Hello,

We run a chain of family restaurants and want a robot waiter to carry dishes from the pass to the tables. We will operate the robots ourselves, and our own fitters will repair them in the restaurant with hand tools, without taking the figure apart to change a battery or a drive. We need 200 a year, as a middle-priced product.

It should be a woman's figure in a long red dress, holding a tray, with lit eyes and a voice. It follows the 30 mm magnetic strip in our floors and reads the 125 kHz cards set along it. Staff send it off from a touch screen, and guests see a second screen.

The tray carries 15 kg on the move and 30 kg standing on a level floor. It takes two 200 mm plates side by side, with its rim between 0.95 and 1.2 m high. Travel at 0.7 m/s is enough. One charge must last a 12-hour shift at an average of 40 W from a 12 V supply, and recharging may take 8 hours.

The figure should be 1.5 to 1.85 m tall and at most 650 mm wide, and turn on the spot within a 1.1 m circle. We would like 60 kg, because two people sometimes lift it over a step.

Routes have ramps of 1:12 and door strips 5 mm high, bevelled 1:4. Fully loaded, it must stop within 0.6 m anywhere on the route and hold there. Staff must be able to stop it with one button, and push it away when it is flat.

Rooms are at 10 to 35 °C. Drinks get spilled on it, and it is wiped down daily.

Regards,
Operations

## Design

**A load that hangs ahead of the feet**

A figure that offers a tray holds it at forearm's length, so the tray's centre lies 259 mm ahead of the body's axis. The body's worst load is 30 kg at rest: 294 N x 0.259 m = 76 N m. The base's worst case is a hard stop with 15 kg aboard. I estimate 66 kg for the robot: 22 frame, 11 drives, 16 battery, 17 for the rest. That makes 81 kg loaded.

**Six wheels under one skirt**

The simplest base has two driven wheels in front, carrying the load, and a castor behind. Each drive is 147 mm long from gearhead face to brake. Two of them end to end put the tyres' outer faces 440 mm apart. With the axle 130 mm forward, a tyre's corner would lie 220 mm out and 205 mm ahead, outside a rounded hem 285 mm in half width and 227 mm deep in front.

So four 50 mm castors carry the body, and two sprung 150 mm wheels sit between them, 30 mm ahead of the axis. The robot turns about their middle, and the tray's corner sweeps a radius of 456 mm.

**Keeping the nose up**

The trailing front castors touch the floor 155 mm ahead of the axis, and the robot's mass centre is an estimated 46 mm behind it.

- Its weight holds it down with 647 N x 0.201 m = 130 N m.
- The sprung wheels take off 246 N x 0.125 m = 31 N m.
- 30 kg on the tray takes off 294 N x 0.104 m = 31 N m, which leaves 68.
- With 15 kg, 84 N m are left.

The brakes pull 108 N at the floor. With the loaded mass centre about 0.5 m up, that pitches the robot with 54 N m, or an estimated 61 with rolling drag, before the gears' losses.

This settles the battery. A lithium pack about 10 kg lighter would meet the 60 kg wish. The battery sits 343 mm behind the front contacts, so the lighter pack would cost 34 N m and leave 50, less than a hard stop needs. I take a sealed 12 V, 58 Ah lead-acid block, low and far back. Two anti-tip feet ride 6 mm above the floor ahead of the front castors.

**Grip over ramps and strips**

With rigid wheels beside four castors, the drive would lift off at the foot of a ramp. There the front castors stand 125/12 = 10.4 mm high, and the wheel must drop 10.4 x 288/413 = 7.3 mm. At the crest it must rise as much. The slides allow 15 mm down and 8 mm up.

Two soft springs per wheel, 0.78 N/mm each and compressed 43 mm, push with 67 N. With the drive's own weight, each tyre presses with about 123 N. The soft rate makes an adjuster unnecessary. Each drive's folded bracket slides on two 12 mm rods in polymer bushes. The bushes are 113 mm apart against 52 mm of tyre overhang, so at a friction of 0.2 they take about 18% of the wheel's force.

Starting up 1:12 at 0.5 m/s² takes 66 + 40 = 106 N, or 4 N m per wheel. A 200 W motor gives 0.64 N m x 30 x 0.75 = 14 N m. That is generous, but its gearhead has a 15 mm shaft that carries the wheel without further bearings. Grip is the real limit: 106/246 = 0.43 before rolling drag.

A spring-applied brake of 0.135 N m on each motor gives 4.05 N m at the wheel, 54 N at each tyre. The stop button breaks the motor relay, both brake coils and both drivers' enable without firmware. A release button frees the brakes from the battery for pushing.

**Steel carries, plastic shows**

A load-bearing dress would save the spine, but its openings for battery and screens would cut the load path, and ABS creeps. Instead the tray's load runs through a folded aluminium carrier, steel pipes in the arms, a shoulder bar, a chest post and a spine to the base.

The spine is 30 x 30 x 2 tube. With tray and arms the moment is about 86 N m, which gives about 51 MPa at its screw holes, against 235. The 21.3 x 2 arm pipes see 38 N m each from the payload, about 71 MPa in the plain pipe and an estimated 140 at the draw bolt's holes. That bolt pulls each pipe against the front of its holes, so a tray loaded at its centre has no play.

Plates are laser-cut and tapped, posts turned, and tubes sawn and welded. None of this needs a costly tool at 200 a year.

**A dress that goes on over the spine**

Injection tools for a skirt over a metre tall would never pay back at this volume. The shells are vacuum-formed ABS halves with a mean wall of 3 mm and 2° of draft from the body's seam, trimmed on a router, cemented and painted. Laser-cut ribs and battens back the dress.

The dress must pass over the spine before shoulders and arms go on, so the body needs one cross joint. I put it on the neckline, where an edge looks natural.

The dress hangs from the waist plate alone. Over 25 K it grows about 1.6 mm more than the steel, so its hem ring floats 3 mm above the base plate on four pins.

Small complex pieces such as the head's frame and ledges are printed. One moulded bezel serves both screens, which doubles its number to 400.

**Leads and senses**

Battery, breaker, relay, fuses, drivers and main board all stand behind one hatch. Motor power stays in the base. A single loom climbs the spine to a board behind the touch screen, where each lead of the chest, arms and head has its own socket. Motor leads have slack for the springing.

The guide bar rides 25 mm over the strip, ahead of the axle, and the card reader sits behind it. Four ultrasonic sensors look ahead, two in the skirt and two under the tray.

**Building and repairing it**

The base is built first, then the drives go in from below. Spine, dress, chest frame, arms, yoke, tray and head follow, then battery and hatch.

For service, eight screws free the hatch and two more the rear battery clamp; once its leads are unbolted, the battery slides out on skids. With two rod feet off, a drive drops out below and the dress stays on.

**Check against the brief**

The robot can't be released until the contact strip, a scanner and the ramps' covering are settled.

- Payload: met with the load centred on the tray, where 68 N m hold the nose at 30 kg. With 30 kg in the tray's front half 43 are left, but the arms' joints open slightly; that case is to be tested.
- Tray: met. Its floor is about 444 mm wide and its rim 1,072 mm high.
- Speed: the motors reach 0.785 m/s at 100 rpm, and the drivers' speed loop, which also brakes, holds them to the 0.7 asked for, on ramps too. That is met where the way is clear, if the scanner and touch test below allow it; before an obstacle the robot slows to at most 0.3, and to 0.15 down a ramp.
- Shift: 480 of 696 Wh, met at 40 W and 12 V by a new battery. At 10 °C and worn to 80% it gives about 696 x 0.85 x 0.8 = 473, so it must be replaced sooner. The average itself is to be tested.
- Charging: 40 Ah at 8 A is 5 hours plus the tail, about 6. To be tested.
- Size: met, 1,670 mm tall and 570 wide, turning in 0.91 m. The contact strip may add 40 mm at each side, the shells' tolerance included, which makes 650 mm and 0.99 m.
- Mass: missed, 66 kg against 60. The battery is the counterweight. Sliding it out first leaves 66 - 16 = 50 kg to lift: is that acceptable, at ten screws and two terminal bolts each time?
- Ramps: missed when wet. Torque suffices. The travel has only 0.7 mm to spare at the crest, which the castors' wear can use up, so the guide rods' shoulders must sit higher. A start needs a grip of about 0.5, so ramps must be dry. As drinks get spilled, your ramps need a covering that keeps this grip when wet; it has to be chosen with you and tested.
- Door strips: the wheels' travel suffices; the push over the bevel is to be tested. Square edges must be bevelled.
- Stopping: met on dry level floors, 0.7²/(2 x 1.33) = 0.18 m. On wet ones 0.6 m takes a grip of 33/246 = 0.13, to be tested. Down 1:12 the brakes leave (108 - 66)/81 = 0.52 m/s², and it comes to 0.7²/(2 x 0.52) = 0.47 m, or 0.59 m should the motors run at their full 0.785 m/s. These figures leave out the brakes' closing time and the motors' own inertia, so the ramp is to be tested. It needs a grip of 0.44. The brakes hold 108 N against 66.
- Stop button: met. Pushing when flat: the battery's last charge frees the brakes, but the push needed through the 30:1 gears is to be tested.
- Strip and cards: reading at speed is to be tested.
- Spills: to be tested. The hatch has a foam seal and a drip rail. Gaps of about 1 mm round each screen and along the neckline would let drinks run in to the screens and the chest board, so foam strips on the bezels and on the dress's upper edge close them.
- Wiping: which cleaner do you use? Alcohol can craze the acrylic visor, so visor and paint must be tried with it.
- Temperature: the hem's 3 mm gap takes the dress's 1.6. The drivers' heat in the closed skirt at 35 °C has to be worked out.
- Figure, eyes, voice, two screens: all provided; the voice's loudness is to be tested.
- Repair: met, though the robot must lie on its back or stand on blocks for a drive.
- Price: not costed; quotes must come before release.

Three weak spots remain. With 15 kg in the tray's front half, 71 N m stand against the hard stop's 61, and the anti-tip feet are the reserve. But the gears' losses add to the brakes' pull: at 75% it is up to 108/0.75 = 144 N, less what the motors' inertia takes, and 72 + 7 = 79 N m would tip the robot onto those feet. The losses must be measured and the brakes weakened to match, to about 0.1 N m. The drivers' limit of 0.7 m/s keeps the stop on ramps short. The arms' draw bolts pull 3.5 kN, of which 30 kg at the tray's centre uses 3.1; further forward, the pipes tip in their holes and the tray's front edge dips about 3 mm. To prevent it they must pull 3.1 x 345/259 = 4.1 kN; the pipes' strength under that has to be worked out. There is no bumper and nothing looks backward, so the robot never reverses. Protection at a touch is therefore missed. A soft contact strip round the tray and the hem's front and sides, clear of hatch and sensors, must break the stop button's circuit. The model doesn't have it: its profile, its hold on tray and hem, and its leads have to be worked out. It can't give the 0.18 m of a stop from full speed, so the ultrasonic sensors first slow the robot to 0.3 m/s, where it needs 0.3²/(2 x 1.33) = 0.03 m on the level. Down 1:12 that would be 0.3²/(2 x 0.52) = 0.09 m, more than a strip 40 mm thick can give, so there they slow it to 0.15 m/s, which needs 0.15²/(2 x 0.52) = 0.02 m; a card at the ramp's head tells the robot where it is. At 0.3 each 0.01 s of delay in relay and brakes adds 3 mm, and no strip squeezes flat, so both speeds must be set from measured delays. The sensors can miss soft clothing, and 20 J at 0.7, stopped in 40 mm, press someone against a table with 20/0.04 - 108 = about 390 N; ISO/TS 15066 allows the belly 110. A laser scanner that sees clothing must be added, and the force of a touch at 0.7 is to be tested.

design.py (build123d, millimetres) builds the pieces and their assembly, and ends with product, the parts list, where each made piece names the folder of its shop programs. Its other words: bodies: what moves as one, the first standing still; joins: how the copies of a body hold; joints: a tree, each at 0 in the pose drawn; stops: copies that meet at the end of a range; rolls: how it runs on the floor; springs: their two ends; cables: drawn only; order: each copy with the way it comes from, and how far; show: about six seconds of the product at work; along: threaded on before the wire is fixed; carries: the load of its use; yearly: how many are made in a year; spec: the ratings, loads, sizes and flows of such a product; drives: what moves each axis; tools: tool points with their payload. Part 1 of 4:

FILE: design.py
"""Strip-following restaurant waiter robot: a formed ABS figure with a tray, on a steel spine and a sprung two-wheel base."""

import functools
import math
from bisect import bisect
from itertools import accumulate

from build123d import *


# ---------------------------------------------------------------- sizes of the figure
WALL = 3  # mean wall of all formed shells
DRAFT = 2  # of each half shell, from its seam
BOND = 0.15  # cement line round ribs and inserts
SEAM = BOND / 2  # each half shell stops so far short of its seam
RIB_T = 6  # ABS ribs and discs
HEM_Z = 25
# Height, half width, depth in front, depth behind, fullness of the section (0 is an ellipse). The hem is as deep as it is wide
FIGURE = [
    (-10, 282, 224, 340, 0.11),
    (60, 285, 227, 343, 0.11),
    (110, 281, 222, 340, 0.1),
    (175, 259, 203, 326, 0.09),
    (250, 228, 175, 297, 0.08),
    (350, 193, 147, 243, 0.07),
    (450, 163, 125, 186, 0.06),
    (550, 142, 110, 144, 0.06),
    (650, 134, 104, 123, 0.06),
    (750, 141, 106, 123, 0.07),
    (850, 151, 109, 130, 0.08),
    (930, 144, 104, 123, 0.08),
    (995, 118, 89, 98, 0.08),
    (1050, 108, 82, 88, 0.08),
    (1110, 117, 90, 88, 0.09),
    (1165, 132, 110, 92, 0.1),
    (1215, 142, 124, 95, 0.09),
    (1260, 140, 112, 93, 0.07),
    (1300, 132, 86, 83, 0.04),
    (1332, 116, 65, 68, 0.02),
    (1353, 86, 53, 56, 0),
    (1372, 56, 47, 48, 0),
    (1398, 44, 45, 45, 0),
    (1420, 44, 45, 45, 0),
    (1450, 44, 45, 45, 0),
]
# The dress is lowered over the spine before the chest frame goes on, so the body has one cross joint; it lies on the neckline
JOINT_Z, JOINT_GAP = 1218, 0.8  # its height at the sides and behind, and its gap
LOBE_X, LOBE_Z, LOBE_R = 54, 1195, 86  # the neckline's two arcs
NOTCH_R = 6  # the cutter's round in the corners of neckline and armpit
NECK_TOP = 1419
SHOULDER_Z, SHOULDER_R, SHOULDER_BLEND = 1285, 52, 12
BALL_X = 171  # centre of each shoulder's ball
CUFF_Z, CUFF_SLOPE, ARMPIT_X = 1246, 11, 144  # the slanted cut under each shoulder: its height on the arm's axis, its angle, its inner end
ARM_X, ARM_R = 180, 33
ELBOW_Z, ELBOW_R, FOREARM_Z = 1060, 45, 1012
# Length from the elbow joint, half width, half depth
FOREARM = [(-20, ARM_R, ARM_R), (0, ARM_R, ARM_R), (15, ARM_R, ARM_R), (75, 31, 31), (125, 29, 28), (200, 26, 25), (270, 22, 21), (320, 23, 24), (370, 22, 23)]
FINGERS = 26  # the hand's rounded end
CHIN_Z = 1420
HEAD = [
    (1405, 30, 44, 32, 0),
    (1425, 48, 63, 49, 0.01),
    (1450, 61, 78, 64, 0.02),
    (1485, 79, 92, 88, 0.04),
    (1515, 91, 100, 100, 0.05),
    (1555, 98, 105, 105, 0.05),
    (1590, 94, 101, 101, 0.05),
    (1620, 80, 87, 87, 0.03),
    (1645, 59, 63, 65, 0.01),
    (1662, 35, 37, 39, 0),
    (1670, 4, 4, 4, 0),
]
VISOR_W, VISOR_Z0, VISOR_Z1 = 188, 1495, 1612
VISOR_SEAT = 42  # its window ends so far ahead of the head's seam
VISOR_GAP, VISOR_BED, VISOR_LAND = 1, 0.8, 2  # black silicone round the visor and under it; a land on the ledge sets it flush
LEDGE_LAP, LEDGE_T = 10, 2.5  # a ledge behind each opening of the head laps so far to both sides of the joint
CAP_Y, CAP_LEDGE_Z = 54, 1525  # the head's cover begins so far behind the seam; its ledge is open in the quarter below this height, for the lock screw's key
CAP_SCREWS, CAP_BOSS_D, CAP_BOSS_H = [(0, 1648), (-61, 1492), (61, 1492)], 9, 6
PAINT_T = 0.06  # under the heads of those screws
HEAD_PILOT, HEAD_INSERT_L = 4, 4  # M3 heat-set inserts
BROW_R, CHEEK_R = 230, 150  # the visor's upper and lower edges
VISOR_TOP_R, VISOR_LOW_R = 22, 50  # its corners
EYE_X, EYE_Z, EYE_D, IRIS_D, PUPIL_D, SPOKE = 31, 1558, 56, 36, 22, 2
EAR_Z, EAR_TILT, EAR_D, EAR_CAP_D, EAR_OUT = 1547, 4, 78, 74, 12
EAR_STEP, EAR_WALL = 1.5, 2  # the cap's seat and wall
SPEAKER_D, SPEAKER_H, SPEAKER_SEAT = 40, 5.5, 0.5
EAR_HOLE_Y, EAR_HOLE_D = 11, 9  # passes the speaker's plug
EAR_SCREWS, EAR_SCREW_Z, EAR_BOSS_D, EAR_WELL_D = [(0, y * 28) for y in (-1, 1)], 5, 8, 4.8  # two sunk screws hold each cap, and the cap its speaker
EAR_CLEAR, EAR_PILOT, EAR_PILOT_DEPTH = 2.4, 1.8, 8  # for 2.2 tapping screws
# Round the neck from the knot: degrees, upper edge, lower edge, thickness
SCARF = [(-42, 1412, 1376, 9), (0, 1412, 1352, 9), (40, 1413, 1352, 8), (90, 1414, 1358, 7), (140, 1415, 1354, 7), (180, 1416, 1350, 7), (215, 1414, 1342, 8), (250, 1412, 1346, 9), (280, 1410, 1360, 9), (312, 1408, 1378, 8)]
KNOT_X, KNOT_Z, KNOT_R = 40, 1388, 14
# The scarf's ends: across, height, half width, half thickness
SCARF_ENDS = [
    [(40, 1384, 7, 5), (43, 1362, 9, 5), (45, 1340, 8, 5), (47, 1322, 12, 5), (55, 1303, 7, 4), (61, 1288, 7, 3), (63, 1280, 2, 2)],
    [(42, 1386, 6, 5), (54, 1368, 10, 6), (68, 1354, 12, 6), (82, 1342, 9, 4), (90, 1334, 2, 2)],
]

# ---------------------------------------------------------------- tray, screens and fittings
TRAY_W, TRAY_D, TRAY_R, TRAY_Y = 460, 342, 14, -259
TRAY_Z, TRAY_TOP = 1044, 1072
BAND_T, BAND_H, BAND_GAP = 0.8, 22, 1
LINER_T, LINER_R, LINER_DRAFT = 2.5, 6, 3
TRAY_SCREWS = [(x, TRAY_Y + y) for x in (-198, 198) for y in (-142, 142)]
SHEET_T = 2  # carrier and guide bracket; bent at a radius of one thickness
CARRIER_W, CARRIER_D = 432, 330
RAIL_H, CHEEK_H, CHEEK_CUT = 32, 48, 45  # the carrier's front rail, its sides, and their sloped front corners
LIP_H, LIP_W = 22, 260  # its rear lip
CORNER_R, LEVEL_SLOT = 6, 11  # its free corners; the slots in which the tray is levelled
RAIL_SENSOR_X, RAIL_SENSOR_Z = 93, 1024
SKIRT_SENSOR_X, SKIRT_SENSOR_Z = 95, 244
SENSOR_D, SENSOR_THREAD, SENSOR_HOLE, SENSOR_DEPTH = 21, 16, 16.5, 20
BEZEL_W, BEZEL_H, BEZEL_R, BEZEL_BORDER = 190, 130, 3.5, 12
BEZEL_DEPTH, BEZEL_ROOT, SCREEN_T = 50, 1.2, 20
BEZEL_DRAFT, BEZEL_ROOM = 0.5, 1.2  # its walls spread toward the back, and pass the opening in the dress
GLASS_W, GLASS_H = 146, 88
SCREEN_SCREWS, SCREEN_BOSS_D, SCREEN_BOSS_H, SCREEN_FLANGE = (174, 114), 6, 8, 2  # the screen is screwed to bosses from behind
PILOT = 2.4  # for 2.9 tapping screws
SEAT_DEPTH = WALL + SCREEN_BOSS_H + SCREEN_FLANGE  # behind the bezel's face: the screen's flange bears on the tips of its bracket
MOUNT_W, MOUNT_H, MOUNT_SCREW = BEZEL_W - 2 * WALL + 0.1, 60, 22  # the bracket lies inside the bezel's walls; its two screws in the frame
SIDE_SCREW_DEPTH, SIDE_SCREW_Y = 18, 20  # through the bezel's sides, where they stand proud of the dress
FRONT_SCREEN_Y, FRONT_SCREEN_Z = -116, 887
BACK_SCREEN_Y, BACK_SCREEN_Z = 99, 1140
WINDOW_W0, WINDOW_W1, WINDOW_Z0, WINDOW_Z1, WINDOW_R = 344, 204, 85, 460, 12  # width below and above; battery and electrics are reached here
HATCH_Y, HATCH_Z, HATCH_TILT, HATCH_L = 284, 36, 21, 476  # the hatch's side edges lie in one plane: its foot, its lean and its length
HATCH_T, HATCH_GAP, HATCH_EDGE = 3.2, 2.1, 12  # its wall; over the dress; from the window to the screws
SEAL_W, SEAL_T, SEAL_GLUE = 12, 3, 0.1  # foam tape under the screws, squeezed to 2; it is open at the foot, so that the joint drains
DRIP_W, DRIP_T, DRIP_LAP, DRIP_GAP, DRIP_FOOT = 248, 2, 5, 2, 18  # the hatch's top edge is tucked under a drip rail
PAD_D, PAD_PILOT = 14, 5  # pads behind the hatch take M4 heat-set inserts
WINDOW_TAPER = (WINDOW_W0 - WINDOW_W1) / 2 / (WINDOW_Z1 - WINDOW_Z0)
HATCH_SCREWS = [(x * (WINDOW_W0 / 2 - WINDOW_TAPER * (z - WINDOW_Z0) + HATCH_EDGE), z) for x in (-1, 1) for z in (120, 280, 440)] + [(x * 45, WINDOW_Z1 + HATCH_EDGE) for x in (-1, 1)]
SOCKET_AT, STOP_AT, POWER_AT, RELEASE_AT = (0, 545), (0, 1255), (-62, 1250), (62, 1250)  # across and high on the back
SOCKET_HOLE, STOP_HOLE, POWER_HOLE = 20.5, 22.5, 19.5  # for GX20, 22 mm and 19 mm panel parts
COLLAR_LIFT = 0.1  # the flat collars of socket and sonars lie in the hollow of the skirt
SENSOR_SAG, SOCKET_SAG, BUTTON_SAG = 0.22, 0.32, 0.5  # a flat nut bears on its corners in a hollow shell, and stands off by this

# ---------------------------------------------------------------- base and frame
CLEAR = {3: 3.4, 4: 4.5, 5: 5.5, 6: 6.6, 8: 9}  # clearance holes, ISO 273 medium
PITCH = {3: 0.5, 4: 0.7, 5: 0.8, 6: 1, 8: 1.25, 10: 1.5}
PLATE_T, THIN_T = 6, 4
CASTOR_H, CASTOR_D, CASTOR_W, CASTOR_TRAIL, CASTOR_PLATE, CASTOR_BOLTS = 70, 50, 20, 15, 60, 48  # the short trail keeps the contact far forward
CASTORS = [(x * across, y) for across, y in ((112, -170), (170, 243)) for x in (1, -1)]  # each swings round 6 or more inside the hem
# Two feet ride just clear of a 5 mm door strip. If the robot trips they touch at 6.3 degrees, while the braked wheels are still on the floor
ANTI_TIPS, ANTI_TIP_CLEAR = [(x * 62, -195) for x in (1, -1)], 6
ANTI_TIP_D, ANTI_TIP_H, ANTI_TIP_STUD, ANTI_TIP_NOTCH = 30, 14, 60, 16  # the hem ring is notched round their studs
AXLE_Y = -30  # just ahead of the loaded robot's mass centre
FLOOR_Z = CASTOR_H + PLATE_T  # top of the base plate
POST_D, POST_L, POST_TAP = 16, 204, 18
MIDDLE_Z = FLOOR_Z + POST_L
DECK_Z = MIDDLE_Z + THIN_T
TOP_Z = DECK_Z + POST_L
LOWER_POSTS = [(x * across, y) for across, y in ((95, -102), (148, 140)) for x in (1, -1)]
UPPER_POSTS = [(x, y) for x in (80, -80) for y in (-55, 55)]
MIDDLE_W, MIDDLE_FRONT, MIDDLE_BACK, MIDDLE_FRONT_R, MIDDLE_BACK_R = 336, -116, 220, 28, 70
TOP_W, TOP_D, TOP_R = 196, 146, 18
BASE_WINDOWS, BASE_WINDOW = [(x * 208, 143) for x in (1, -1)], (72, 108, 12)  # they lighten the plates
DECK_WINDOW_Y, DECK_WINDOW = -52, (104, 80, 12)
# The dress hangs from the waist plate. Its hem ring floats over the base plate, on pins that hold it sideways only
HEM_RING_Z, HEM_RING_W, KNEE_Z, KNEE_RIB_W = FLOOR_Z + 3, 30, 645, 20
HEM_PIN_D, HEM_PIN_L, HEM_PIN_LEAD, HEM_PIN_TAP, HEM_PIN_HOLE = 10, 22, 2, 10, 11
BATTEN_T, BATTEN_W, BATTEN_WEB, BATTEN_TOP = 12, 18, 9, 1205  # a batten backs each seam of the dress, and is halved into its ribs
GROMMET_D, NECK_GROMMET_D, GROMMET_WALL = 20, 11, 2.5
OVAL_L = 44  # the oval grommets' bore of 15 x 39 passes the loom's plug of 31 x 11, and the motors' plugs
MOTOR_GROMMET = (122, -22)
DECK_GROMMETS = [MOTOR_GROMMET, (-MOTOR_GROMMET[0], MOTOR_GROMMET[1]), (0, 25)]
TOP_GROMMET, WAIST_GROMMET = (-34, 0), (-46, 12)

WHEEL_D, WHEEL_W, TRACK, RIM_D = 150, 40, 400, 120
AXLE_Z = WHEEL_D / 2
GEAR_X = 168  # the gearhead's face; the drive unit's sizes count from here and from the axle
GEAR_SQUARE, GEAR_L, MOTOR_L, GEAR_OFFSET, GEAR_CIRCLE, GEAR_PILOT = 90, 60, 62, 18, 104, 34  # 90 mm frame gearmotor
BRAKE_D, BRAKE_L = 56, 25  # on the motor's tail
GEAR_BOLTS = [(y * GEAR_CIRCLE / 8**0.5, GEAR_OFFSET + z * GEAR_CIRCLE / 8**0.5) for y in (-1, 1) for z in (-1, 1)]
SHAFT_D, SHAFT_L, COLLAR_D = 15, 36, 20
KEY_W, KEY_L, KEY_SUNK, KEYWAY_TO = 5, 20, 3, 9.8  # DIN 6885 A 5 x 5 x 20
HUB_X = (TRACK - WHEEL_W) / 2 - GEAR_X
HUB_L, DISH_D, LIGHTENING_D, LIGHTENING_CIRCLE = 25, 104, 22, 72
END_WASHER_D = 25
KEY_X = HUB_X + (SHAFT_L - HUB_X) / 2
BRACKET_W, TONGUE_W, TONGUE_DROP, EAR_W, EAR_L = 168, 94, 30, 32, 36
LOW_EAR_Z, TOP_EAR_Z = 14, 130  # undersides of the bracket's ears: over twice the tyre's overhang apart, so that the slide runs freely
WEB_WINDOW_Z, WEB_WINDOW = 91, (100, 40, 10)
ROD_IN, ROD_Y, ROD_D = 20, 67, 12
RODS = [(x * (GEAR_X - ROD_IN), AXLE_Y + y) for x in (1, -1) for y in (-ROD_Y, ROD_Y)]
# Each rod hangs from the middle plate and stands on a foot under the base plate; with its two feet off, a drive unit comes out below
ROD_Z, ROD_L = CASTOR_H, MIDDLE_Z - CASTOR_H
# A spigot sets each rod in the middle plate. Plate and bracket are jig-reamed to one spacing within 0.03 each; the feet float, and are tightened last
ROD_SPIGOT_D, ROD_SPIGOT_L, ROD_TAP, ROD_WASHER_T = ROD_D - 0.03, 3.5, 20, 4
ROD_FOOT_W, ROD_FOOT_IN, ROD_FOOT_OUT, ROD_FOOT_HOLES = 44, 15, 41, [(x, 31) for x in (-12, 12)]
BUSH_D, BUSH_PRESS, BUSH_L, BUSH_FLANGE_D, BUSH_FLANGE = 14, 0.09, 9, 20, 1  # both flanges lie outside, so that the stops press the bushes home
BUFFER_D, BUFFER_T = 28, 3
BUMP = 8
DROOP = AXLE_Z + LOW_EAR_Z - BUSH_FLANGE - ROD_Z - BUFFER_T  # 15; the foot of a 1:12 ramp takes 7
SPRING_Z = AXLE_Z + TOP_EAR_Z + THIN_T  # the spring sits on the bracket, round the bush's flange
ROD_SHOULDER = SPRING_Z + BUSH_FLANGE + BUMP - ROD_Z
# Soft springs, 0.78 N/mm: with its own weight each wheel presses with 123 N, enough to grip and too little to lift the castors. 1 mm of error changes that by 1.3%
SPRING_D, SPRING_WIRE, SPRING_COILS, SPRING_FREE = 25, 1.8, 11, 114
MOTOR_ROOM = 5  # round the drive unit in the base plate

BATTERY_W, BATTERY_D, BATTERY_H, BATTERY_Y, BATTERY_PLAY = 224, 150, 178, 188, 2  # 12 V 58 Ah traction block 6-EVF-58, as far back as the skirt allows
SKID_X, SKID_H, SKID_LEAD = 70, 12, 4  # it slides in on two skids, over the window's sill
BATTERY_Z = FLOOR_Z + SKID_H
POLE_X, POLE_Y, POLE_H = 70, 55, 8
PAD_L, PAD_W, PAD_T, PAD_SQUEEZE = 64, 18, 10, 2.5  # foam under the rear clamp's lip; the front clamp's lip stands as far clear of the battery
CLAMP_W, CLAMP_T, CLAMP_LIP, CLAMP_FOOT = 72, 3, 24, 25  # the front clamp stays; the rear one is unscrewed through the hatch
CLAMP_Y, CLAMP_H = BATTERY_D / 2 + BATTERY_PLAY / 2, SKID_H + BATTERY_H + PAD_T - PAD_SQUEEZE
CLAMP_HOLES = [(x, 16) for x in (-22, 22)]
FENCE_X, FENCE_H = BATTERY_W / 2 + BATTERY_PLAY, 35  # an angle at each side, with the clamps' foot
GUIDE_Y, GUIDE_Z, GUIDE_L, GUIDE_T, GUIDE_H = -140, 36, 100, 18, 22  # the guide bar's back face and middle
HANGER_W, HANGER_FOOT, HANGER_DROP, HANGER_SCREW_X, HANGER_SCREW_Y, SLOT_L = 100, 27, 48, 36, GUIDE_Y + 18, 14
READER_Y, READER_DROP, READER_SCREW_Y = 45, 30, 27
BASE_GROMMETS = [(0, READER_Y), (0, GUIDE_Y - 16)]
FLANGE_T = 3  # mounting flanges of the bought electrics, which all stand at the back of the middle plate, behind the hatch
DRIVER_X, DRIVER_Y, DRIVER_SCREW_Y = 104, 112, 41
BREAKER_AT, RELAY_AT, FUSES_AT, GEAR_SCREW_X, RELAY_SCREW_Y = (-70, 184), (0, 186), (70, 184), 38, 24
DECK_SCREWS = [
    *[(x * DRIVER_X, DRIVER_Y + y * DRIVER_SCREW_Y) for x in (1, -1) for y in (1, -1)],
    *[(at[0] + x * GEAR_SCREW_X, at[1]) for at in (BREAKER_AT, FUSES_AT) for x in (1, -1)],
    (RELAY_AT[0], RELAY_AT[1] + RELAY_SCREW_Y),
]
PCB_T, BOARD_W, BOARD_D, BOARD_Y, BOARD_LIFT = 1.6, 130, 90, 108, 10
BOARD_HOLES = [(x, y) for x in (-60, 0, 60) for y in (-40, 40)]
BOARD_SOCKETS = {
    "right sonar": (-42, -38), "guide": (-20, -38), "front screen": (20, -38), "left sonar": (42, -38), "right driver": (-59, 22), "left driver": (59, 22),
    "loom": (-32, 36), "reader": (0, 28), "relay": (16, 38), "supply": (31, 37), "interlock": (46, 38), "right brake": (-59, -6), "left brake": (59, -6),
}
CHEST_BOARD_W, CHEST_BOARD_H = 124, 50  # on the touch screen's bracket; the upper body's leads part here
CHEST_BOARD_HOLES = [(x, y) for x in (-57, 57) for y in (-20, 20)]
CHEST_SOCKETS = {"loom": (30, -14), "touch screen": (-32, -17), "left sonar": (-42, 17), "head": (-24, 17), "stop": (0, 17), "right sonar": (24, 17), "power": (42, 17), "release": (-52, 2)}

TUBE, TUBE_WALL, BAR_WALL = 30, 2, 3  # square tube: the spine, and the thicker chest post and shoulder bar
GUSSET_L, GUSSET_H, GUSSET_LAND = 50, 110, 8
WAIST_Z, WAIST_W, WAIST_D, WAIST_R = 1044, 172, 100, 20  # top of the waist plate
RIB_SCREWS = [(x, y) for x in (-75, 75) for y in (-20, 20)]
RIB_HOLE_W, RIB_HOLE_D, WASHER_T = 124, 98, 1.6
FOOT_W, FOOT_D = 62, 92
FOOT_SCREWS = [(x, y) for x in (-18, 18) for y in (-33, 33)]
BAR_L = 400
# A bolt draws each arm's core against the front of its two holes in the shoulder bar. At 4 N m it pulls 3.5 kN; 30 kg on the tray take 3.1 kN of that
SADDLE_D, SADDLE_T, SADDLE_HOLE = 12, 1.6, 13  # its head bears on the core by a saddle washer, through the bar's back wall
TIE_LEVELS, LOOM_D = (640, 780, 940), 9
NECK_POST_D, NECK_POST_WALL, NECK_POST_TOP = 25, 4, 1480
NECK_DISC_Z, NECK_FLANGE_D = 1400, 70
NECK_SCREWS = [(26 * math.cos(math.radians(a)), 26 * math.sin(math.radians(a))) for a in (25, 155, 270)]
NECK_LEAD_Y, NECK_SLOT, HEAD_HOLE_Y, HEAD_HOLE = 24, 6, 26, 15  # the head's lead is laid into the flange from behind; its plug of 12 x 4.5 passes the head frame
DISC_X, DISC_LEAD, DISC_NOTCH = 137, (-27, -7), 8  # shoulder discs, and the open notch that slides over the arm's lead
PILLAR_X, PILLAR_D, SPIGOT_D = 156, 12, 8
PILLAR_L = SHOULDER_R - WALL - TUBE / 2 - 0.4
CORE_D, CORE_WALL, CORE_HOLE, CORE_PROUD, CORE_END_Y = 21.3, 2, 21.5, 18, -338  # DN 15 light steel pipe, ISO 65, 21.4 at most
BOSS_Y, BOSS_D, BOSS_HOLE = (-200, -320), 14, 15
BOSS_L = CARRIER_W / 2 - SHEET_T - ARM_X - CORE_D / 2
ARM_RIB_Z, ARM_LEAD, ARM_HOLE = (ELBOW_Z - RIB_T / 2, 1205), 14, 12  # the sonar lead's plug of 10 x 4.5 passes the ribs
FRAME_Z, FRAME_WALL, LOCK_Z = 1432, 4, 1466  # the head frame's base, its socket's wall, its lock screw
FRAME_LAND = 2  # upright edge over the base's cemented bevel
SOCKET_PLAY = 0.25  # round the neck post
EYE_BOARD_Y, EYE_BOARD_W, EYE_BOARD_H, EYE_SPACER = -62, 122, 86, 6
EYE_SCREWS = [(x, y) for x in (-20, 20) for y in (-35, 35)]
EYE_SOCKETS = {"feed": (40, -35), "left speaker": (44, 34), "right speaker": (-44, 34)}  # on the board's back, facing the head's cover
# Board and mask are screwed to the eye plate on the bench; the plate goes in through the back of the head, onto the frame's upright
EYE_PLATE_W, EYE_PLATE_TOP, EYE_PLATE_TAIL, EYE_PLATE_SCREWS = 56, 42, 70, [(x, -62) for x in (-18, 18)]
UPRIGHT_W, UPRIGHT_KNEE, UPRIGHT_TOP, UPRIGHT_TOE = 52, 1468, 1502, -48
MASK_W, MASK_H, MASK_T = 136, 108, 2

# ---------------------------------------------------------------- sculpted surfaces
FRONT, BACK = -1, 1
LEFT, RIGHT = 1, -1  # the robot's own
LEAN = math.tan(math.radians(DRAFT))
PAST = 1  # how far a room runs past the seam


def faired(rows):
    """A fair curve through the rows, as a batten takes it: the row at any length along it, and its whole length."""
    run = [0, *accumulate(math.dist(a[:3], b[:3]) for a, b in zip(rows, rows[1:]))]
    step = [b - a for a, b in zip(run, run[1:])]
    bend = [[0.0] * len(rows[0]) for _ in rows]
    for _ in range(40):
        for k in range(1, len(rows) - 1):
            p, q = step[k - 1], step[k]
            bend[k] = [(6 * ((c - b) / q - (b - a) / p) - p * m - q * n) / (2 * (p + q)) for a, b, c, m, n in zip(*rows[k - 1 : k + 2], bend[k - 1], bend[k + 1])]

    def row(s):
        k = min(max(bisect(run, s) - 1, 0), len(step) - 1)
        t = (s - run[k]) / step[k]
        return [a + (b - a) * t - step[k] ** 2 * t * (1 - t) * ((2 - t) * m + (1 + t) * n) / 6 for a, b, m, n in zip(rows[k], rows[k + 1], bend[k], bend[k + 1])]

    return row, run[-1]


def solve(rising, low, high):
    """Where a rising function passes zero."""
    for _ in range(32):
        mid = (low + high) / 2
        low, high = (mid, high) if rising(mid) < 0 else (low, mid)
    return low


class Skin:
    """One half of an upright sculpted body: s runs up it, t from the seam at +x (0) round to the seam at -x (pi)."""

    def __init__(self, rows, side):
        self.row, self.length = faired(rows)
        self.side = side
        self.pull = Vector(0, side, 0)

    def depth(self, s):
        return self.row(s)[2 if self.side == FRONT else 3]

    def point(self, s, t):
        z, half, _, _, full = self.row(s)
        swell = 1 + full * math.sin(2 * t) ** 2
        out = self.depth(s) * swell * math.sin(t)
        return Vector((half - LEAN * out) * swell * math.cos(t), self.side * out, z)

    def normal(self, s, t):
        along, across = self.point(s + 0.01, t) - self.point(s - 0.01, t), self.point(s, t + 0.001) - self.point(s, t - 0.001)
        return across.cross(along).normalized() * self.side

    def under(self, s, t, inset):
        return self.point(s, t) - self.normal(s, t) * inset if inset else self.point(s, t)

    def level(self, z):
        return solve(lambda s: self.row(s)[0] - z, 0, self.length)

    def find(self, x, z):
        s = self.level(z)
        return s, solve(lambda t: x - self.point(s, t).X, 0, math.pi)

    def seat(self, x, z):
        """The place of a fitting on the outside: its z points out of the skin."""
        normal = self.normal(*self.find(x, z))
        return Plane(self.point(*self.find(x, z)), x_dir=Vector(0, 0, 1).cross(normal), z_dir=normal).location

    def at_height(self, z, t, inset):
        s = self.level(z)
        for _ in range(4):
            s += z - self.under(s, t, inset).Z
        return self.under(s, t, inset)

    def solid(self, s0, s1, step, inset=0):
        """Lofted from s0 to s1. With an inset it is the room inside, which runs past the seam."""
        count, past, wires = round((s1 - s0) / step), PAST if inset else -SEAM, []
        for k in range(count + 1):
            s = s0 + (s1 - s0) * k / count
            over = past / self.depth(s)
            points = [self.under(s, -over + (math.pi + 2 * over) * i / 20, inset) for i in range(21)]
            for i in (0, -1):
                points[i] -= self.pull * (points[i].dot(self.pull) + past)
            if k in (0, count):
                axis = self.heading(s)
                points = [p - axis * (p - points[10]).dot(axis) for p in points]
            wires.append(Wire([Edge.make_spline(points, parameters=list(range(21))), Edge.make_line(points[-1], points[0])]))
        return Solid.make_loft(wires)

    def heading(self, s):
        return Vector(0, 0, 1)


class Limb(Skin):
    """One half of a forearm, parted at x = 0: round the elbow and forward to the fingers."""

    STRAIGHT = ELBOW_Z - FOREARM_Z - ELBOW_R

    def __init__(self, side):
        reach, wide, deep = FOREARM[-1]
        tip = [(reach + FINGERS * math.sin(a), wide * math.cos(a), deep * math.cos(a)) for a in map(math.radians, (25, 45, 62, 78))]
        super().__init__(FOREARM + tip, side)
        self.pull = Vector(side, 0, 0)

    def depth(self, s):
        return self.row(s)[1]

    def turn(self, s):
        return min(max((self.row(s)[0] - self.STRAIGHT) / ELBOW_R, 0), math.pi / 2)

    def heading(self, s):
        return Vector(0, -math.sin(self.turn(s)), -math.cos(self.turn(s)))

    def point(self, s, t):
        reach, wide, deep = self.row(s)
        turn = self.turn(s)
        across = Vector(0, math.cos(turn), -math.sin(turn))
        middle = Vector(0, -ELBOW_R, FOREARM_Z + ELBOW_R) + across * ELBOW_R + self.heading(s) * (reach - self.STRAIGHT - ELBOW_R * turn)
        return middle + self.pull * (wide * math.sin(t)) + across * (deep * math.cos(t))


BODY = {side: Skin(FIGURE, side) for side in (FRONT, BACK)}
SKULL = {side: Skin(HEAD, side) for side in (FRONT, BACK)}
LIMB = {side: Limb(side) for side in (LEFT, RIGHT)}
EAR = Pos(SKULL[FRONT].row(SKULL[FRONT].level(EAR_Z))[1], 0, EAR_Z) * Rot(0, 90 + EAR_TILT, 0)
HATCH = Pos(0, HATCH_Y, HATCH_Z) * Rot(HATCH_TILT, 0, 0) * Rot(0, 0, 180) * Rot(90, 0, 0)


@functools.cache
def dress_form(side, inset=0):
    skin, over = BODY[side], 25 * bool(inset)
    form = skin.solid(skin.level(HEM_Z) - over, skin.level(LOBE_Z + LOBE_R + 25) + over, 25, inset)
    return form if side == FRONT else form.split(Plane.XY.offset(JOINT_Z + over), Keep.BOTTOM)


@functools.cache
def hatch_form(inset):
    skin, over = BODY[BACK], 70 + inset
    return skin.solid(skin.level(WINDOW_Z0 - over), skin.level(WINDOW_Z1 + over), 30, inset).moved(HATCH.inverse())


@functools.cache
def yoke_form(side, inset=0):
    skin, over, radius = BODY[side], 15 * bool(inset), SHOULDER_R - inset
    with BuildPart() as form:
        with BuildSketch(Plane.XY.offset(SHOULDER_Z)):  # the shoulders: a barrel with ball ends
            SlotCenterToCenter(2 * BALL_X, 2 * radius)
            with Locations((0, -side * radius)):
                Rectangle(600, 2 * radius, mode=Mode.INTERSECT)
        revolve(axis=Axis((0, 0, SHOULDER_Z), (1, 0, 0)))
        split(bisect_by=Plane(skin.pull * (-PAST if inset else SEAM), z_dir=skin.pull))
        add(skin.solid(skin.level(JOINT_Z + JOINT_GAP) - over, skin.level(NECK_TOP) + over, 10, inset))
        roots = [edge for barrel in form.faces().filter_by(GeomType.CYLINDER) for edge in barrel.edges().filter_by(GeomType.BSPLINE)]
        fillet(roots, SHOULDER_BLEND + inset)
    return form.part


@functools.cache
def forearm_form(side, inset=0):
    skin = LIMB[side]
    return skin.solid(skin.level(0) - 12 * bool(inset), skin.length, 9, inset)


@functools.cache
def head_form(side, inset=0):
    skin = SKULL[side]
    return skin.solid(skin.level(CHIN_Z) - 12 * (inset > 0), skin.length, 11, inset)


def plan(z, inset, arcs=12):
    """The body's outline, so far inside its skin, for a rib that stands on z."""
    places = [(FRONT, k) for k in range(2 * arcs)] + [(BACK, 2 * arcs - k) for k in range(2 * arcs)]
    points = [min((BODY[side].at_height(z + up, math.pi * k / (2 * arcs), inset) for up in (0, RIB_T)), key=lambda p: math.hypot(p.X, p.Y)) for side, k in places]
    points = [(p.X, p.Y) for p in points + points[:1]]
    with BuildSketch() as outline:
        with BuildLine():
            for k in range(0, len(points) - 1, 2):
                ThreePointArc(*points[k : k + 3])
        make_face()
    return outline.sketch


def armpit(side):
    """The slanted cut under a shoulder, seen from the front."""
    reach = (ARM_X - ARMPIT_X) / math.cos(math.radians(CUFF_SLOPE))
    with BuildSketch() as cut:
        with Locations(Pos(side * ARM_X, CUFF_Z) * Rot(0, 0, side * CUFF_SLOPE) * Pos(side * (50 - reach), -15)):
            RectangleRounded(100, 30, NOTCH_R)
    return cut.sketch


def screen_cutout(z):
    with BuildSketch() as cutout:
        with Locations((0, z)):
            RectangleRounded(BEZEL_W + 2 * BEZEL_ROOM, BEZEL_H + 2 * BEZEL_ROOM, BEZEL_R + BEZEL_ROOM)
    return cutout.sketch


def service_window(grow=0):
    """It grows at its sides and top."""
    low, high = (width / 2 + grow * math.hypot(1, WINDOW_TAPER) for width in (WINDOW_W0, WINDOW_W1 - 2 * grow * WINDOW_TAPER))
    with BuildSketch() as outline:
        Polygon((-low, WINDOW_Z0), (low, WINDOW_Z0), (high, WINDOW_Z1 + grow), (-high, WINDOW_Z1 + grow), align=None)
        fillet(outline.vertices().group_by(Axis.Y)[-1] if grow else outline.vertices(), WINDOW_R + grow)
    return outline.sketch


def seam_x(z):
    """The outer edge of a seam batten: a cement line inside both halves of the dress."""
    return min(skin.at_height(z, math.asin(BATTEN_T / 2 / skin.depth(skin.level(z))), WALL + BOND + SEAM).X for skin in BODY.values())


def batten_notches(z):
    """Where the battens' webs lie in the rib that stands on z."""
    with BuildSketch() as notches:
        with PolarLocations(seam_x(z) - BATTEN_WEB - BOND, 2):
            Rectangle(2 * BATTEN_W, BATTEN_T + 2 * BOND, align=(Align.MIN, Align.CENTER))
    return notches.sketch


def neckline(gap=0):
    """All that lies under the neckline, seen from the front."""
    with BuildSketch() as below:
        Rectangle(700, JOINT_Z + gap, align=(Align.CENTER, Align.MIN))
        with Locations((-LOBE_X, LOBE_Z), (LOBE_X, LOBE_Z)):
            Circle(LOBE_R + gap)
        fillet([v for v in below.vertices() if v.Y > JOINT_Z - 1 and abs(v.X) < 300 and (abs(v.X) < 1 or v.Y < JOINT_Z + 1)], NOTCH_R - gap)
    return below.sketch


def visor_outline(gap=0):
    with BuildSketch() as outline:
        with Locations((0, VISOR_Z1 - BROW_R)):
            Circle(BROW_R - gap)
        with Locations((0, VISOR_Z0 + CHEEK_R)):
            Circle(CHEEK_R - gap, mode=Mode.INTERSECT)
            Rectangle(VISOR_W - 2 * gap, 400, mode=Mode.INTERSECT)
        corners = [v for v in outline.vertices() if abs(v.X) > VISOR_W / 2 - gap - 1]
        middle = sum(v.Y for v in corners) / len(corners)
        fillet([v for v in corners if v.Y > middle], VISOR_TOP_R - gap)
        fillet([v for v in outline.vertices() if abs(v.X) > VISOR_W / 2 - gap - 1 and v.Y < middle], VISOR_LOW_R - gap)
    return outline.sketch


# ---------------------------------------------------------------- places on the skin
UP, DOWN = (Align.CENTER, Align.CENTER, Align.MIN), (Align.CENTER, Align.CENTER, Align.MAX)
FACING_FRONT, FACING_BACK, FLIP = Rot(90, 0, 0), Rot(0, 0, 180) * Rot(90, 0, 0), Rot(180, 0, 0)
SKIRT_SENSORS = [BODY[FRONT].seat(x * SKIRT_SENSOR_X, SKIRT_SENSOR_Z) for x in (LEFT, RIGHT)]
HATCH_SEATS = [BODY[BACK].seat(*at) for at in HATCH_SCREWS]
SOCKET, STOP, POWER, RELEASE = (BODY[BACK].seat(*at) for at in (SOCKET_AT, STOP_AT, POWER_AT, RELEASE_AT))
CAP_SEATS = [SKULL[BACK].seat(*at) for at in CAP_SCREWS]
COVER_SEATS = [Pos(x * PILLAR_X, SHOULDER_R, SHOULDER_Z) * FACING_BACK for x in (LEFT, RIGHT)]
EAR_HOLES = [Pos(x * (EAR.position.X - WALL / 2), EAR_HOLE_Y, EAR_Z) * Rot(0, x * 90, 0) for x in (LEFT, RIGHT)]
HEM_PINS = [tuple(BODY[side].at_height(HEM_RING_Z, math.radians(t), WALL + HEM_RING_W / 2 + 2))[:2] for side in (FRONT, BACK) for t in (40, 140)]


# ---------------------------------------------------------------- formed shells
def make_dress_front():
    with BuildPart() as dress:
        add(dress_form(FRONT))
        add(dress_form(FRONT, WALL), mode=Mode.SUBTRACT)
        with BuildSketch(Plane.XZ):
            add(neckline())
            add(screen_cutout(FRONT_SCREEN_Z), mode=Mode.SUBTRACT)
        extrude(amount=300, both=True, mode=Mode.INTERSECT)
        with Locations(*SKIRT_SENSORS):
            Cylinder(SENSOR_HOLE / 2, 4 * WALL, mode=Mode.SUBTRACT)
    return dress.part


def make_dress_back():
    with BuildPart() as dress:
        add(dress_form(BACK))
        add(dress_form(BACK, WALL), mode=Mode.SUBTRACT)
        with BuildSketch(Plane.XZ):
            add(screen_cutout(BACK_SCREEN_Z))
            add(service_window())
        extrude(amount=-400, mode=Mode.SUBTRACT)
        with Locations(*HATCH_SEATS):
            Cylinder(CLEAR[4] / 2, 4 * WALL, mode=Mode.SUBTRACT)
        with Locations(SOCKET):
            Cylinder(SOCKET_HOLE / 2, 4 * WALL, mode=Mode.SUBTRACT)
    return dress.part


def make_hatch():
    with BuildPart() as hatch:
        add(hatch_form(-HATCH_GAP - HATCH_T))
        Box(600, HATCH_L, 200, align=(Align.CENTER, Align.MIN, Align.MIN), mode=Mode.INTERSECT)
        add(hatch_form(-HATCH_GAP), mode=Mode.SUBTRACT)
        with Locations(*[HATCH.inverse() * seat for seat in HATCH_SEATS]):
            Cylinder(CLEAR[4] / 2, 4 * WALL, mode=Mode.SUBTRACT)
    return hatch.part


def make_hatch_seal():  # at its free thickness
    with BuildPart() as seal:
        add(hatch_form(-SEAL_GLUE - SEAL_T))
        with BuildSketch(Plane(HATCH.inverse() * Plane.XZ.location)):
            add(service_window(HATCH_EDGE + SEAL_W / 2))
            add(service_window(HATCH_EDGE - SEAL_W / 2), mode=Mode.SUBTRACT)
        extrude(amount=-400, mode=Mode.INTERSECT)
        Box(600, 2 * HATCH_L, 200, align=(Align.CENTER, Align.MIN, Align.MIN), mode=Mode.INTERSECT)
        add(hatch_form(-SEAL_GLUE), mode=Mode.SUBTRACT)
        with Locations(*[HATCH.inverse() * seat for seat in HATCH_SEATS]):
            Cylinder(CLEAR[4] / 2, 4 * WALL, mode=Mode.SUBTRACT)
    return seal.part


def make_drip_rail():
    """Follows the hatch's top edge, and leads what runs down the back onto the hatch's outside."""
    under = HATCH_GAP + HATCH_T + DRIP_GAP
    section = [(DRIP_GAP, BOND), (DRIP_FOOT, BOND), (DRIP_FOOT, 1), (DRIP_GAP + 1, under + DRIP_T), (-DRIP_LAP, under + DRIP_T), (-DRIP_LAP, under), (DRIP_GAP, under)]
    with BuildPart() as rail:
        for k in range(11):
            x = DRIP_W * (k / 10 - 0.5)
            z = solve(lambda z: (HATCH.inverse() * BODY[BACK].seat(x, z)).position.Y - HATCH_L, WINDOW_Z1, SOCKET_AT[1])
            with BuildSketch(BODY[BACK].seat(x, z) * Plane.YZ.location):
                Polygon(*section, align=None)
        loft()
    return rail.part


def make_yoke_front():
    with BuildPart() as yoke:
        add(yoke_form(FRONT))
        add(yoke_form(FRONT, WALL), mode=Mode.SUBTRACT)
        with BuildSketch(Plane.XZ):
            add(neckline(JOINT_GAP))
            add([armpit(LEFT), armpit(RIGHT)])
        extrude(amount=300, both=True, mode=Mode.SUBTRACT)
    return yoke.part


def make_yoke_back():
    with BuildPart() as yoke:
        add(yoke_form(BACK))
        add(yoke_form(BACK, WALL), mode=Mode.SUBTRACT)
        with BuildSketch(Plane.XZ):
            add([armpit(LEFT), armpit(RIGHT)])
        extrude(amount=300, both=True, mode=Mode.SUBTRACT)
        for seats, hole in ((COVER_SEATS, CLEAR[5]), ([STOP], STOP_HOLE), ([POWER, RELEASE], POWER_HOLE)):
            with Locations(*seats):
                Cylinder(hole / 2, 4 * WALL, mode=Mode.SUBTRACT)
    return yoke.part


def make_upper_arm():
    with BuildPart() as arm:
        with BuildSketch(Plane.XY.offset(ELBOW_Z + BOND)):
            Circle(ARM_R)
            Circle(ARM_R - WALL, mode=Mode.SUBTRACT)
        extrude(amount=SHOULDER_Z - ELBOW_Z)
        split(bisect_by=Plane(Pos(0, 0, CUFF_Z - JOINT_GAP) * Rot(0, -CUFF_SLOPE, 0)), keep=Keep.BOTTOM)
    return arm.part


def forearm_half(side):
    """The holes take the core's bosses on the outer side, and the sensor's lead on the inner."""
    with BuildPart() as half:
        add(forearm_form(side))
        add(forearm_form(side, WALL), mode=Mode.SUBTRACT)
        with BuildSketch(Plane.YZ):
            with Locations(*[(y, FOREARM_Z) for y in BOSS_Y]):
                Circle(BOSS_HOLE / 2)
        extrude(amount=2 * ARM_R, both=True, mode=Mode.SUBTRACT)
    return half.part


def make_forearm_left_half():
    return forearm_half(LEFT)


def make_forearm_right_half():
    return forearm_half(RIGHT)


def make_head_front():
    with BuildPart() as head:
        add(head_form(FRONT))
        add(head_form(FRONT, WALL), mode=Mode.SUBTRACT)
        with BuildSketch(Plane.XZ.offset(VISOR_SEAT)):
            add(visor_outline())
        extrude(amount=150, mode=Mode.SUBTRACT)
    return head.part


def make_head_back():
    with BuildPart() as head:
        add(head_form(BACK))
        add(head_form(BACK, WALL), mode=Mode.SUBTRACT)
        split(bisect_by=Plane.XZ.offset(-CAP_Y))  # the opening under the cover
        with Locations(*EAR_HOLES):
            Cylinder(EAR_HOLE_D / 2, 4 * WALL, mode=Mode.SUBTRACT)
    return head.part


def make_head_cover():
    with BuildPart() as cover:
        add(head_form(BACK))
        add(head_form(BACK, WALL), mode=Mode.SUBTRACT)
        split(bisect_by=Plane.XZ.offset(-CAP_Y - JOINT_GAP), keep=Keep.BOTTOM)
        with Locations(*CAP_SEATS):
            Cylinder(CLEAR[3] / 2, 4 * WALL, mode=Mode.SUBTRACT)
    return cover.part


def make_visor():
    with BuildPart() as visor:
        add(head_form(FRONT))
        with BuildSketch(Plane.XZ.offset(VISOR_SEAT + VISOR_GAP)):
            add(visor_outline(VISOR_GAP))
        extrude(amount=150, mode=Mode.INTERSECT)
        add(head_form(FRONT, WALL), mode=Mode.SUBTRACT)
    return visor.part


# ---------------------------------------------------------------- ribs and discs in the shells
def make_seam_batten():
    """Its x is the robot's, and its y the height. The notches set the heights of the three ribs."""
    steps = 56
    heights = [HEM_RING_Z + (BATTEN_TOP - HEM_RING_Z) * k / steps for k in range(steps + 1)]
    outer = [(seam_x(z), z) for z in heights]
    inner = [(x - BATTEN_W, z) for x, z in outer]
    with BuildPart() as batten:
        with BuildSketch():
            with BuildLine():
                for k in range(0, steps, 2):
                    ThreePointArc(*outer[k : k + 3])
                    ThreePointArc(*inner[k : k + 3])
                Line(outer[0], inner[0])
                Line(outer[-1], inner[-1])
            make_face()
            with Locations(*[(seam_x(z) - BATTEN_WEB, z + RIB_T / 2) for z in (HEM_RING_Z, KNEE_Z, WAIST_Z)]):
                Rectangle(BATTEN_W, RIB_T + 2 * BOND, align=(Align.MAX, Align.CENTER), mode=Mode.SUBTRACT)
        extrude(amount=BATTEN_T, dir=(0, 0, 1))
    return batten.part


def make_hem_ring():
    with BuildPart() as ring:
        with BuildSketch():
            add(plan(HEM_RING_Z, WALL + BOND))
            add(plan(HEM_RING_Z, WALL + HEM_RING_W), mode=Mode.SUBTRACT)
            add(batten_notches(HEM_RING_Z), mode=Mode.SUBTRACT)
            with Locations(*HEM_PINS):
                Circle(HEM_PIN_HOLE / 2, mode=Mode.SUBTRACT)
            with Locations(*ANTI_TIPS):
                Circle(ANTI_TIP_NOTCH / 2, mode=Mode.SUBTRACT)
        extrude(amount=RIB_T)
    return ring.part


def make_knee_rib():
    with BuildPart() as rib:
        with BuildSketch():
            add(plan(KNEE_Z, WALL + BOND, 8))
            add(plan(KNEE_Z, WALL + KNEE_RIB_W, 8), mode=Mode.SUBTRACT)
            add(batten_notches(KNEE_Z), mode=Mode.SUBTRACT)
        extrude(amount=RIB_T)
    return rib.part


def make_waist_rib():
    with BuildPart() as rib:
        with BuildSketch():
            add(plan(WAIST_Z, WALL + BOND, 8))
            add(batten_notches(WAIST_Z), mode=Mode.SUBTRACT)
            RectangleRounded(RIB_HOLE_W, RIB_HOLE_D, 15, mode=Mode.SUBTRACT)
            with Locations(*RIB_SCREWS):
                Circle(CLEAR[6] / 2, mode=Mode.SUBTRACT)
        extrude(amount=RIB_T)
    return rib.part


def make_neck_disc():
    with BuildPart() as disc:
        with BuildSketch():
            add(plan(NECK_DISC_Z, WALL + BOND, 4))
            with Locations((0, 40)):  # slides over the neck post from the front
                SlotCenterToCenter(80, NECK_POST_D + 0.6, rotation=90, mode=Mode.SUBTRACT)
            with Locations(*NECK_SCREWS):
                Circle(CLEAR[4] / 2, mode=Mode.SUBTRACT)
        extrude(amount=RIB_T)
    return disc.part


def make_shoulder_disc():
    with BuildPart() as disc:
        with BuildSketch():
            Circle(SHOULDER_R - WALL - BOND)
            with Locations((-TUBE / 2 - 0.3, 0)):  # slides over the shoulder bar from the front
                Rectangle(100, TUBE + 0.6, align=(Align.MIN, Align.CENTER), mode=Mode.SUBTRACT)
            with Locations((DISC_LEAD[0] / 2, DISC_LEAD[1])):
                SlotCenterToCenter(-DISC_LEAD[0], DISC_NOTCH, mode=Mode.SUBTRACT)
        extrude(amount=RIB_T)
    return disc.part


def make_arm_rib():
    with BuildPart() as rib:
        with BuildSketch():
            Circle(ARM_R - WALL - BOND)
            Circle(CORE_D / 2 + BOND, mode=Mode.SUBTRACT)
            with Locations((-ARM_LEAD, -ARM_LEAD)):
                Circle(ARM_HOLE / 2, mode=Mode.SUBTRACT)
        extrude(amount=RIB_T)
    return rib.part


def make_hatch_pad():
    with BuildPart() as pad:
        Cylinder(PAD_D / 2, RIB_T, align=UP)
        Hole(PAD_PILOT / 2)
    return pad.part

# ---------------------------------------------------------------- face, ears and bezels
def make_head_frame():
    bore = NECK_POST_D / 2 + SOCKET_PLAY
    with BuildPart() as frame:
        with BuildSketch(Plane.XY.offset(FRAME_Z)):  # base, cemented in the jaw
            add(jaw_outline(FRAME_Z))
        with BuildSketch(Plane.XY.offset(FRAME_Z + RIB_T)):
            add(jaw_outline(FRAME_Z + RIB_T))
        loft()
        extrude(frame.faces().sort_by(Axis.Z)[-1], amount=FRAME_LAND)
        with BuildSketch(Plane.YZ):  # upright for the eye plate; its foot leans back onto the base
            face, heel = EYE_BOARD_Y - RIB_T, UPRIGHT_TOE + 10
            Polygon((UPRIGHT_TOE, FRAME_Z + 1), (heel, FRAME_Z + 1), (heel, FRAME_Z + 10), (EYE_BOARD_Y, UPRIGHT_KNEE + 4), (EYE_BOARD_Y, UPRIGHT_TOP), (face, UPRIGHT_TOP), (face, UPRIGHT_KNEE), (UPRIGHT_TOE, FRAME_Z + 10), align=None)
        extrude(amount=UPRIGHT_W / 2, both=True)
        with BuildSketch(Plane.YZ):  # web from the upright to the socket
            Polygon((heel - 5, FRAME_Z + 1), (-bore - 1, FRAME_Z + 1), (-bore - 1, NECK_POST_TOP), (face + 3, NECK_POST_TOP), (face + 3, UPRIGHT_KNEE + 2), (heel - 5, FRAME_Z + 10), align=None)
        extrude(amount=FRAME_WALL / 2, both=True)
        with Locations((0, 0, FRAME_Z + 1)):
            Cylinder(bore + FRAME_WALL, NECK_POST_TOP + 5 - FRAME_Z, align=UP)
        with BuildSketch(Plane.XZ):  # socket: lead-in, bore, and a cone for the post to stop on
            Polygon((0, FRAME_Z), (bore + 1, FRAME_Z), (bore, FRAME_Z + 1), (bore, NECK_POST_TOP - SOCKET_PLAY), (bore - 4, NECK_POST_TOP + 4 - SOCKET_PLAY), (bore - 4, NECK_POST_TOP + 7), (0, NECK_POST_TOP + 7), align=None)
        revolve(axis=Axis.Z, mode=Mode.SUBTRACT)
        with BuildSketch(Plane.XZ):
            with Locations((0, LOCK_Z)):
                Circle(CLEAR[4] / 2)
        extrude(amount=-2 * bore, mode=Mode.SUBTRACT)
        with BuildSketch(Plane.XZ.offset(-EYE_BOARD_Y)):  # for the eye plate's inserts
            with Locations(*[(x, EYE_Z + z) for x, z in EYE_PLATE_SCREWS]):
                Circle(HEAD_PILOT / 2)
        extrude(amount=RIB_T, mode=Mode.SUBTRACT)
        with Locations((0, HEAD_HOLE_Y, FRAME_Z)):
            Cylinder(HEAD_HOLE / 2, RIB_T + FRAME_LAND, align=UP, mode=Mode.SUBTRACT)
    return frame.part


def jaw_outline(z):
    with BuildSketch() as outline:
        with BuildLine():
            for side in (FRONT, BACK):
                points = [SKULL[side].at_height(z, math.pi * k / 12, WALL + BOND) for k in range(13)]
                ends = SKULL[FRONT].at_height(z, 0, WALL + BOND).X
                Spline((ends, 0), *[(p.X, p.Y) for p in points[1:-1]], (-ends, 0))
        make_face()
    return outline.sketch


def make_visor_ledge():
    """Cemented behind the face's window, it makes the rebate in which the visor is bedded."""
    with BuildPart() as bed:
        for lap, mode in ((0, Mode.ADD), (LEDGE_LAP - VISOR_LAND, Mode.SUBTRACT)):
            with BuildSketch(Plane.XZ.offset(VISOR_SEAT + lap)):
                add(visor_outline(lap))
            extrude(amount=150, mode=mode)
        add(head_form(FRONT, WALL + VISOR_BED), mode=Mode.SUBTRACT)
    with BuildPart() as ledge:
        add(head_form(FRONT, WALL + BOND))
        for lap, mode in ((-LEDGE_LAP, Mode.INTERSECT), (LEDGE_LAP, Mode.SUBTRACT)):
            with BuildSketch(Plane.XZ.offset(VISOR_SEAT + lap)):
                add(visor_outline(lap))
            extrude(amount=150, mode=mode)
        add(head_form(FRONT, WALL + LEDGE_T), mode=Mode.SUBTRACT)
        add(bed.part, mode=Mode.SUBTRACT)
    return ledge.part


def make_cover_ledge():
    """A horseshoe, cemented into the back of the head: it centres the cover and takes its screws."""
    width = 2 * LEDGE_LAP + 2
    throat = section(head_form(BACK, WALL + LEDGE_T / 2), Plane.XZ.offset(LEDGE_LAP - CAP_Y - width))
    with BuildPart() as ledge:
        with Locations((0, CAP_Y - LEDGE_LAP, CAP_LEDGE_Z)):
            Box(300, width, 300, align=(Align.CENTER, Align.MIN, Align.CENTER))
            Box(300, 3 * width, 300, rotation=(0, 45, 0), align=(Align.MIN, Align.CENTER, Align.MAX), mode=Mode.SUBTRACT)
        add(head_form(BACK, WALL + BOND), mode=Mode.INTERSECT)
        add(head_form(BACK, WALL + LEDGE_T), mode=Mode.SUBTRACT)
        extrude(throat, amount=LEDGE_LAP, both=True, mode=Mode.SUBTRACT)  # blunts its rear edge
        with Locations(*[seat * Pos(0, 0, -WALL - CAP_BOSS_H) for seat in CAP_SEATS]):
            Cylinder(CAP_BOSS_D / 2, CAP_BOSS_H - 1, align=UP)
            Cylinder(HEAD_PILOT / 2, CAP_BOSS_H, align=UP, mode=Mode.SUBTRACT)
    return ledge.part


def make_eye_plate():
    with BuildPart() as plate:
        with BuildSketch():
            with Locations((0, EYE_PLATE_TOP)):
                RectangleRounded(EYE_PLATE_W, EYE_PLATE_TOP + EYE_PLATE_TAIL, 5, align=(Align.CENTER, Align.MAX))
        extrude(amount=RIB_T)
        for hole, places in {PILOT: EYE_SCREWS, CLEAR[3]: EYE_PLATE_SCREWS}.items():
            with Locations(*places):
                Hole(hole / 2)
    return plate.part


def make_eye_board():
    with BuildPart() as board:
        with BuildSketch():
            RectangleRounded(EYE_BOARD_W, EYE_BOARD_H, 15)
            with Locations(*EYE_SCREWS):
                Circle(3.2 / 2, mode=Mode.SUBTRACT)
        extrude(amount=PCB_T)
    return board.part


def make_eye_mask():
    with BuildPart() as mask:
        with BuildSketch():
            SlotOverall(MASK_W, MASK_H)
            with Locations((-EYE_X, 0), (EYE_X, 0)):
                Circle(EYE_D / 2 + BOND, mode=Mode.SUBTRACT)
            with Locations(*EYE_SCREWS):
                Circle(CLEAR[3] / 2, mode=Mode.SUBTRACT)
        extrude(amount=MASK_T)
    return mask.part


def make_eye_lens():
    """A ring and a pupil that spread the LEDs' light; three spokes carry the pupil."""
    with BuildPart() as lens:
        with BuildSketch():
            Circle(EYE_D / 2)
            Circle(IRIS_D / 2, mode=Mode.SUBTRACT)
            Circle(PUPIL_D / 2)
            with PolarLocations((IRIS_D + PUPIL_D) / 4, 3, 90):
                Rectangle(IRIS_D / 2, SPOKE)
        extrude(amount=MASK_T)
    return lens.part


def make_ear_ring():
    with BuildPart() as ring:
        with Locations((0, 0, EAR_STEP)):
            Cylinder(EAR_D / 2, 12, align=DOWN)
            chamfer(ring.edges().group_by(Axis.Z)[-1], 0.8)
            Cylinder(EAR_CAP_D / 2 - EAR_WALL - BOND, EAR_STEP, align=UP)
        with Locations((0, 0, SPEAKER_SEAT)):
            Cylinder(SPEAKER_D / 2 + BOND, 10, align=UP, mode=Mode.SUBTRACT)
        Cylinder(SPEAKER_D / 2 - 2, 30, mode=Mode.SUBTRACT)
        with Locations(*[(x, y, 2 * EAR_STEP) for x, y in EAR_SCREWS]):
            Cylinder(EAR_PILOT / 2, EAR_PILOT_DEPTH, align=DOWN, mode=Mode.SUBTRACT)
        for side in (FRONT, BACK):  # its back follows the head
            add(head_form(side, -BOND).moved(EAR.inverse()), mode=Mode.SUBTRACT)
    return ring.part


def make_ear_cap():
    rim, edge = EAR_CAP_D / 2, 2 * EAR_STEP + 1
    dome = lambda r, rise: (r * r + rise * rise) / (2 * rise)
    with BuildPart() as cap:
        with BuildSketch(Plane.XZ):
            with BuildLine():
                Polyline((rim - EAR_WALL, edge - 0.5), (rim - EAR_WALL, EAR_STEP), (rim, EAR_STEP), (rim, edge + 1))
                RadiusArc((rim, edge + 1), (0, EAR_OUT), -dome(rim, EAR_OUT - edge - 1))
                Line((0, EAR_OUT), (0, EAR_OUT - EAR_WALL))
                RadiusArc((0, EAR_OUT - EAR_WALL), (rim - EAR_WALL, edge - 0.5), dome(rim - EAR_WALL, EAR_OUT - EAR_WALL - edge + 0.5))
            make_face()
        revolve(axis=Axis.Z)
        with BuildSketch(Plane.XY.offset(SPEAKER_SEAT + SPEAKER_H)):  # a rib bears on the speaker's rim
            Circle(SPEAKER_D / 2)
            Circle(SPEAKER_D / 2 - 2, mode=Mode.SUBTRACT)
        extrude(amount=1.5 * EAR_WALL)
        with Locations(*[(x, y, 2 * EAR_STEP) for x, y in EAR_SCREWS]):
            Cylinder(EAR_BOSS_D / 2, 3.5, align=UP)
            Cylinder(EAR_CLEAR / 2, EAR_OUT, align=UP, mode=Mode.SUBTRACT)
        with Locations(*[(x, y, EAR_SCREW_Z) for x, y in EAR_SCREWS]):
            Cylinder(EAR_WELL_D / 2, EAR_OUT, align=UP, mode=Mode.SUBTRACT)
        for radius, count in ((6, 6), (12, 12)):  # sound holes
            with PolarLocations(radius, count, 15):
                Cylinder(1.25, 3 * EAR_OUT, mode=Mode.SUBTRACT)
    return cap.part


SIDE_X = BEZEL_W / 2 + (SIDE_SCREW_DEPTH + 4) * math.tan(math.radians(BEZEL_DRAFT))  # where the heads bear
SIDE_SCREWS = [Pos(x * SIDE_X, y * SIDE_SCREW_Y, -SIDE_SCREW_DEPTH) * Rot(0, x * 90, 0) for x in (1, -1) for y in (-1, 1)]
MOUNT_SCREWS = [(0, y * MOUNT_SCREW) for y in (-1, 1)]
FRONT_REACH, BACK_REACH = -FRONT_SCREEN_Y - TUBE / 2, BACK_SCREEN_Y - TUBE / 2


def bezel_moulding():
    with BuildPart() as bezel:
        with BuildSketch():
            RectangleRounded(BEZEL_W, BEZEL_H, BEZEL_R)
        extrude(amount=BEZEL_DEPTH, dir=(0, 0, -1), taper=-BEZEL_DRAFT)
        with BuildSketch(Plane.XY.offset(-WALL)):
            RectangleRounded(BEZEL_W - 2 * WALL, BEZEL_H - 2 * WALL, 1.5)
        extrude(amount=BEZEL_DEPTH, dir=(0, 0, -1), taper=-BEZEL_DRAFT, mode=Mode.SUBTRACT)
        fillet(bezel.edges().group_by(Axis.Z)[-2], BEZEL_ROOT)
        with BuildSketch():
            RectangleRounded(BEZEL_W - 2 * BEZEL_BORDER, BEZEL_H - 2 * BEZEL_BORDER, 2)
        extrude(amount=-WALL, mode=Mode.SUBTRACT)
        chamfer(bezel.edges().group_by(Axis.Z)[-1], 0.8)
        with BuildSketch(Plane.XY.offset(-WALL)):
            with GridLocations(*SCREEN_SCREWS, 2, 2):
                Circle(SCREEN_BOSS_D / 2)
        extrude(amount=SCREEN_BOSS_H, dir=(0, 0, -1), taper=BEZEL_DRAFT)
        with Locations((0, 0, -WALL)):
            with GridLocations(*SCREEN_SCREWS, 2, 2):
                Cylinder(PILOT / 2, SCREEN_BOSS_H, align=DOWN, mode=Mode.SUBTRACT)
    return bezel.part


def make_bezel():
    with BuildPart() as bezel:
        add(bezel_moulding())
        with Locations(*SIDE_SCREWS):
            Cylinder(CLEAR[4] / 2, 2 * WALL + 1, mode=Mode.SUBTRACT)
    return bezel.part


def screen_bracket(reach, holes=()):
    """A channel in the bezel's coordinates: its web lies on the frame's tube, so far behind the bezel's face."""
    x, z = (MOUNT_W - SHEET_T) / 2, SHEET_T / 2 - reach
    with BuildPart() as bracket:
        with BuildSketch(Plane.XZ):
            add(folded([(-x, -SEAT_DEPTH), (-x, z), (x, z), (x, -SEAT_DEPTH)], SHEET_T))
        extrude(amount=MOUNT_H / 2, both=True)
        with Locations(*SIDE_SCREWS):  # M4
            Cylinder(4 / 2, 4 * WALL, mode=Mode.SUBTRACT)
        with BuildSketch(Plane.XY.offset(-reach)):
            with Locations(*MOUNT_SCREWS):
                Circle(CLEAR[4] / 2)
            for place in holes:  # M3
                with Locations(place):
                    Circle(3 / 2)
        extrude(amount=SHEET_T, mode=Mode.SUBTRACT)
    return bracket.part


def make_front_screen_bracket():
    return screen_bracket(FRONT_REACH)
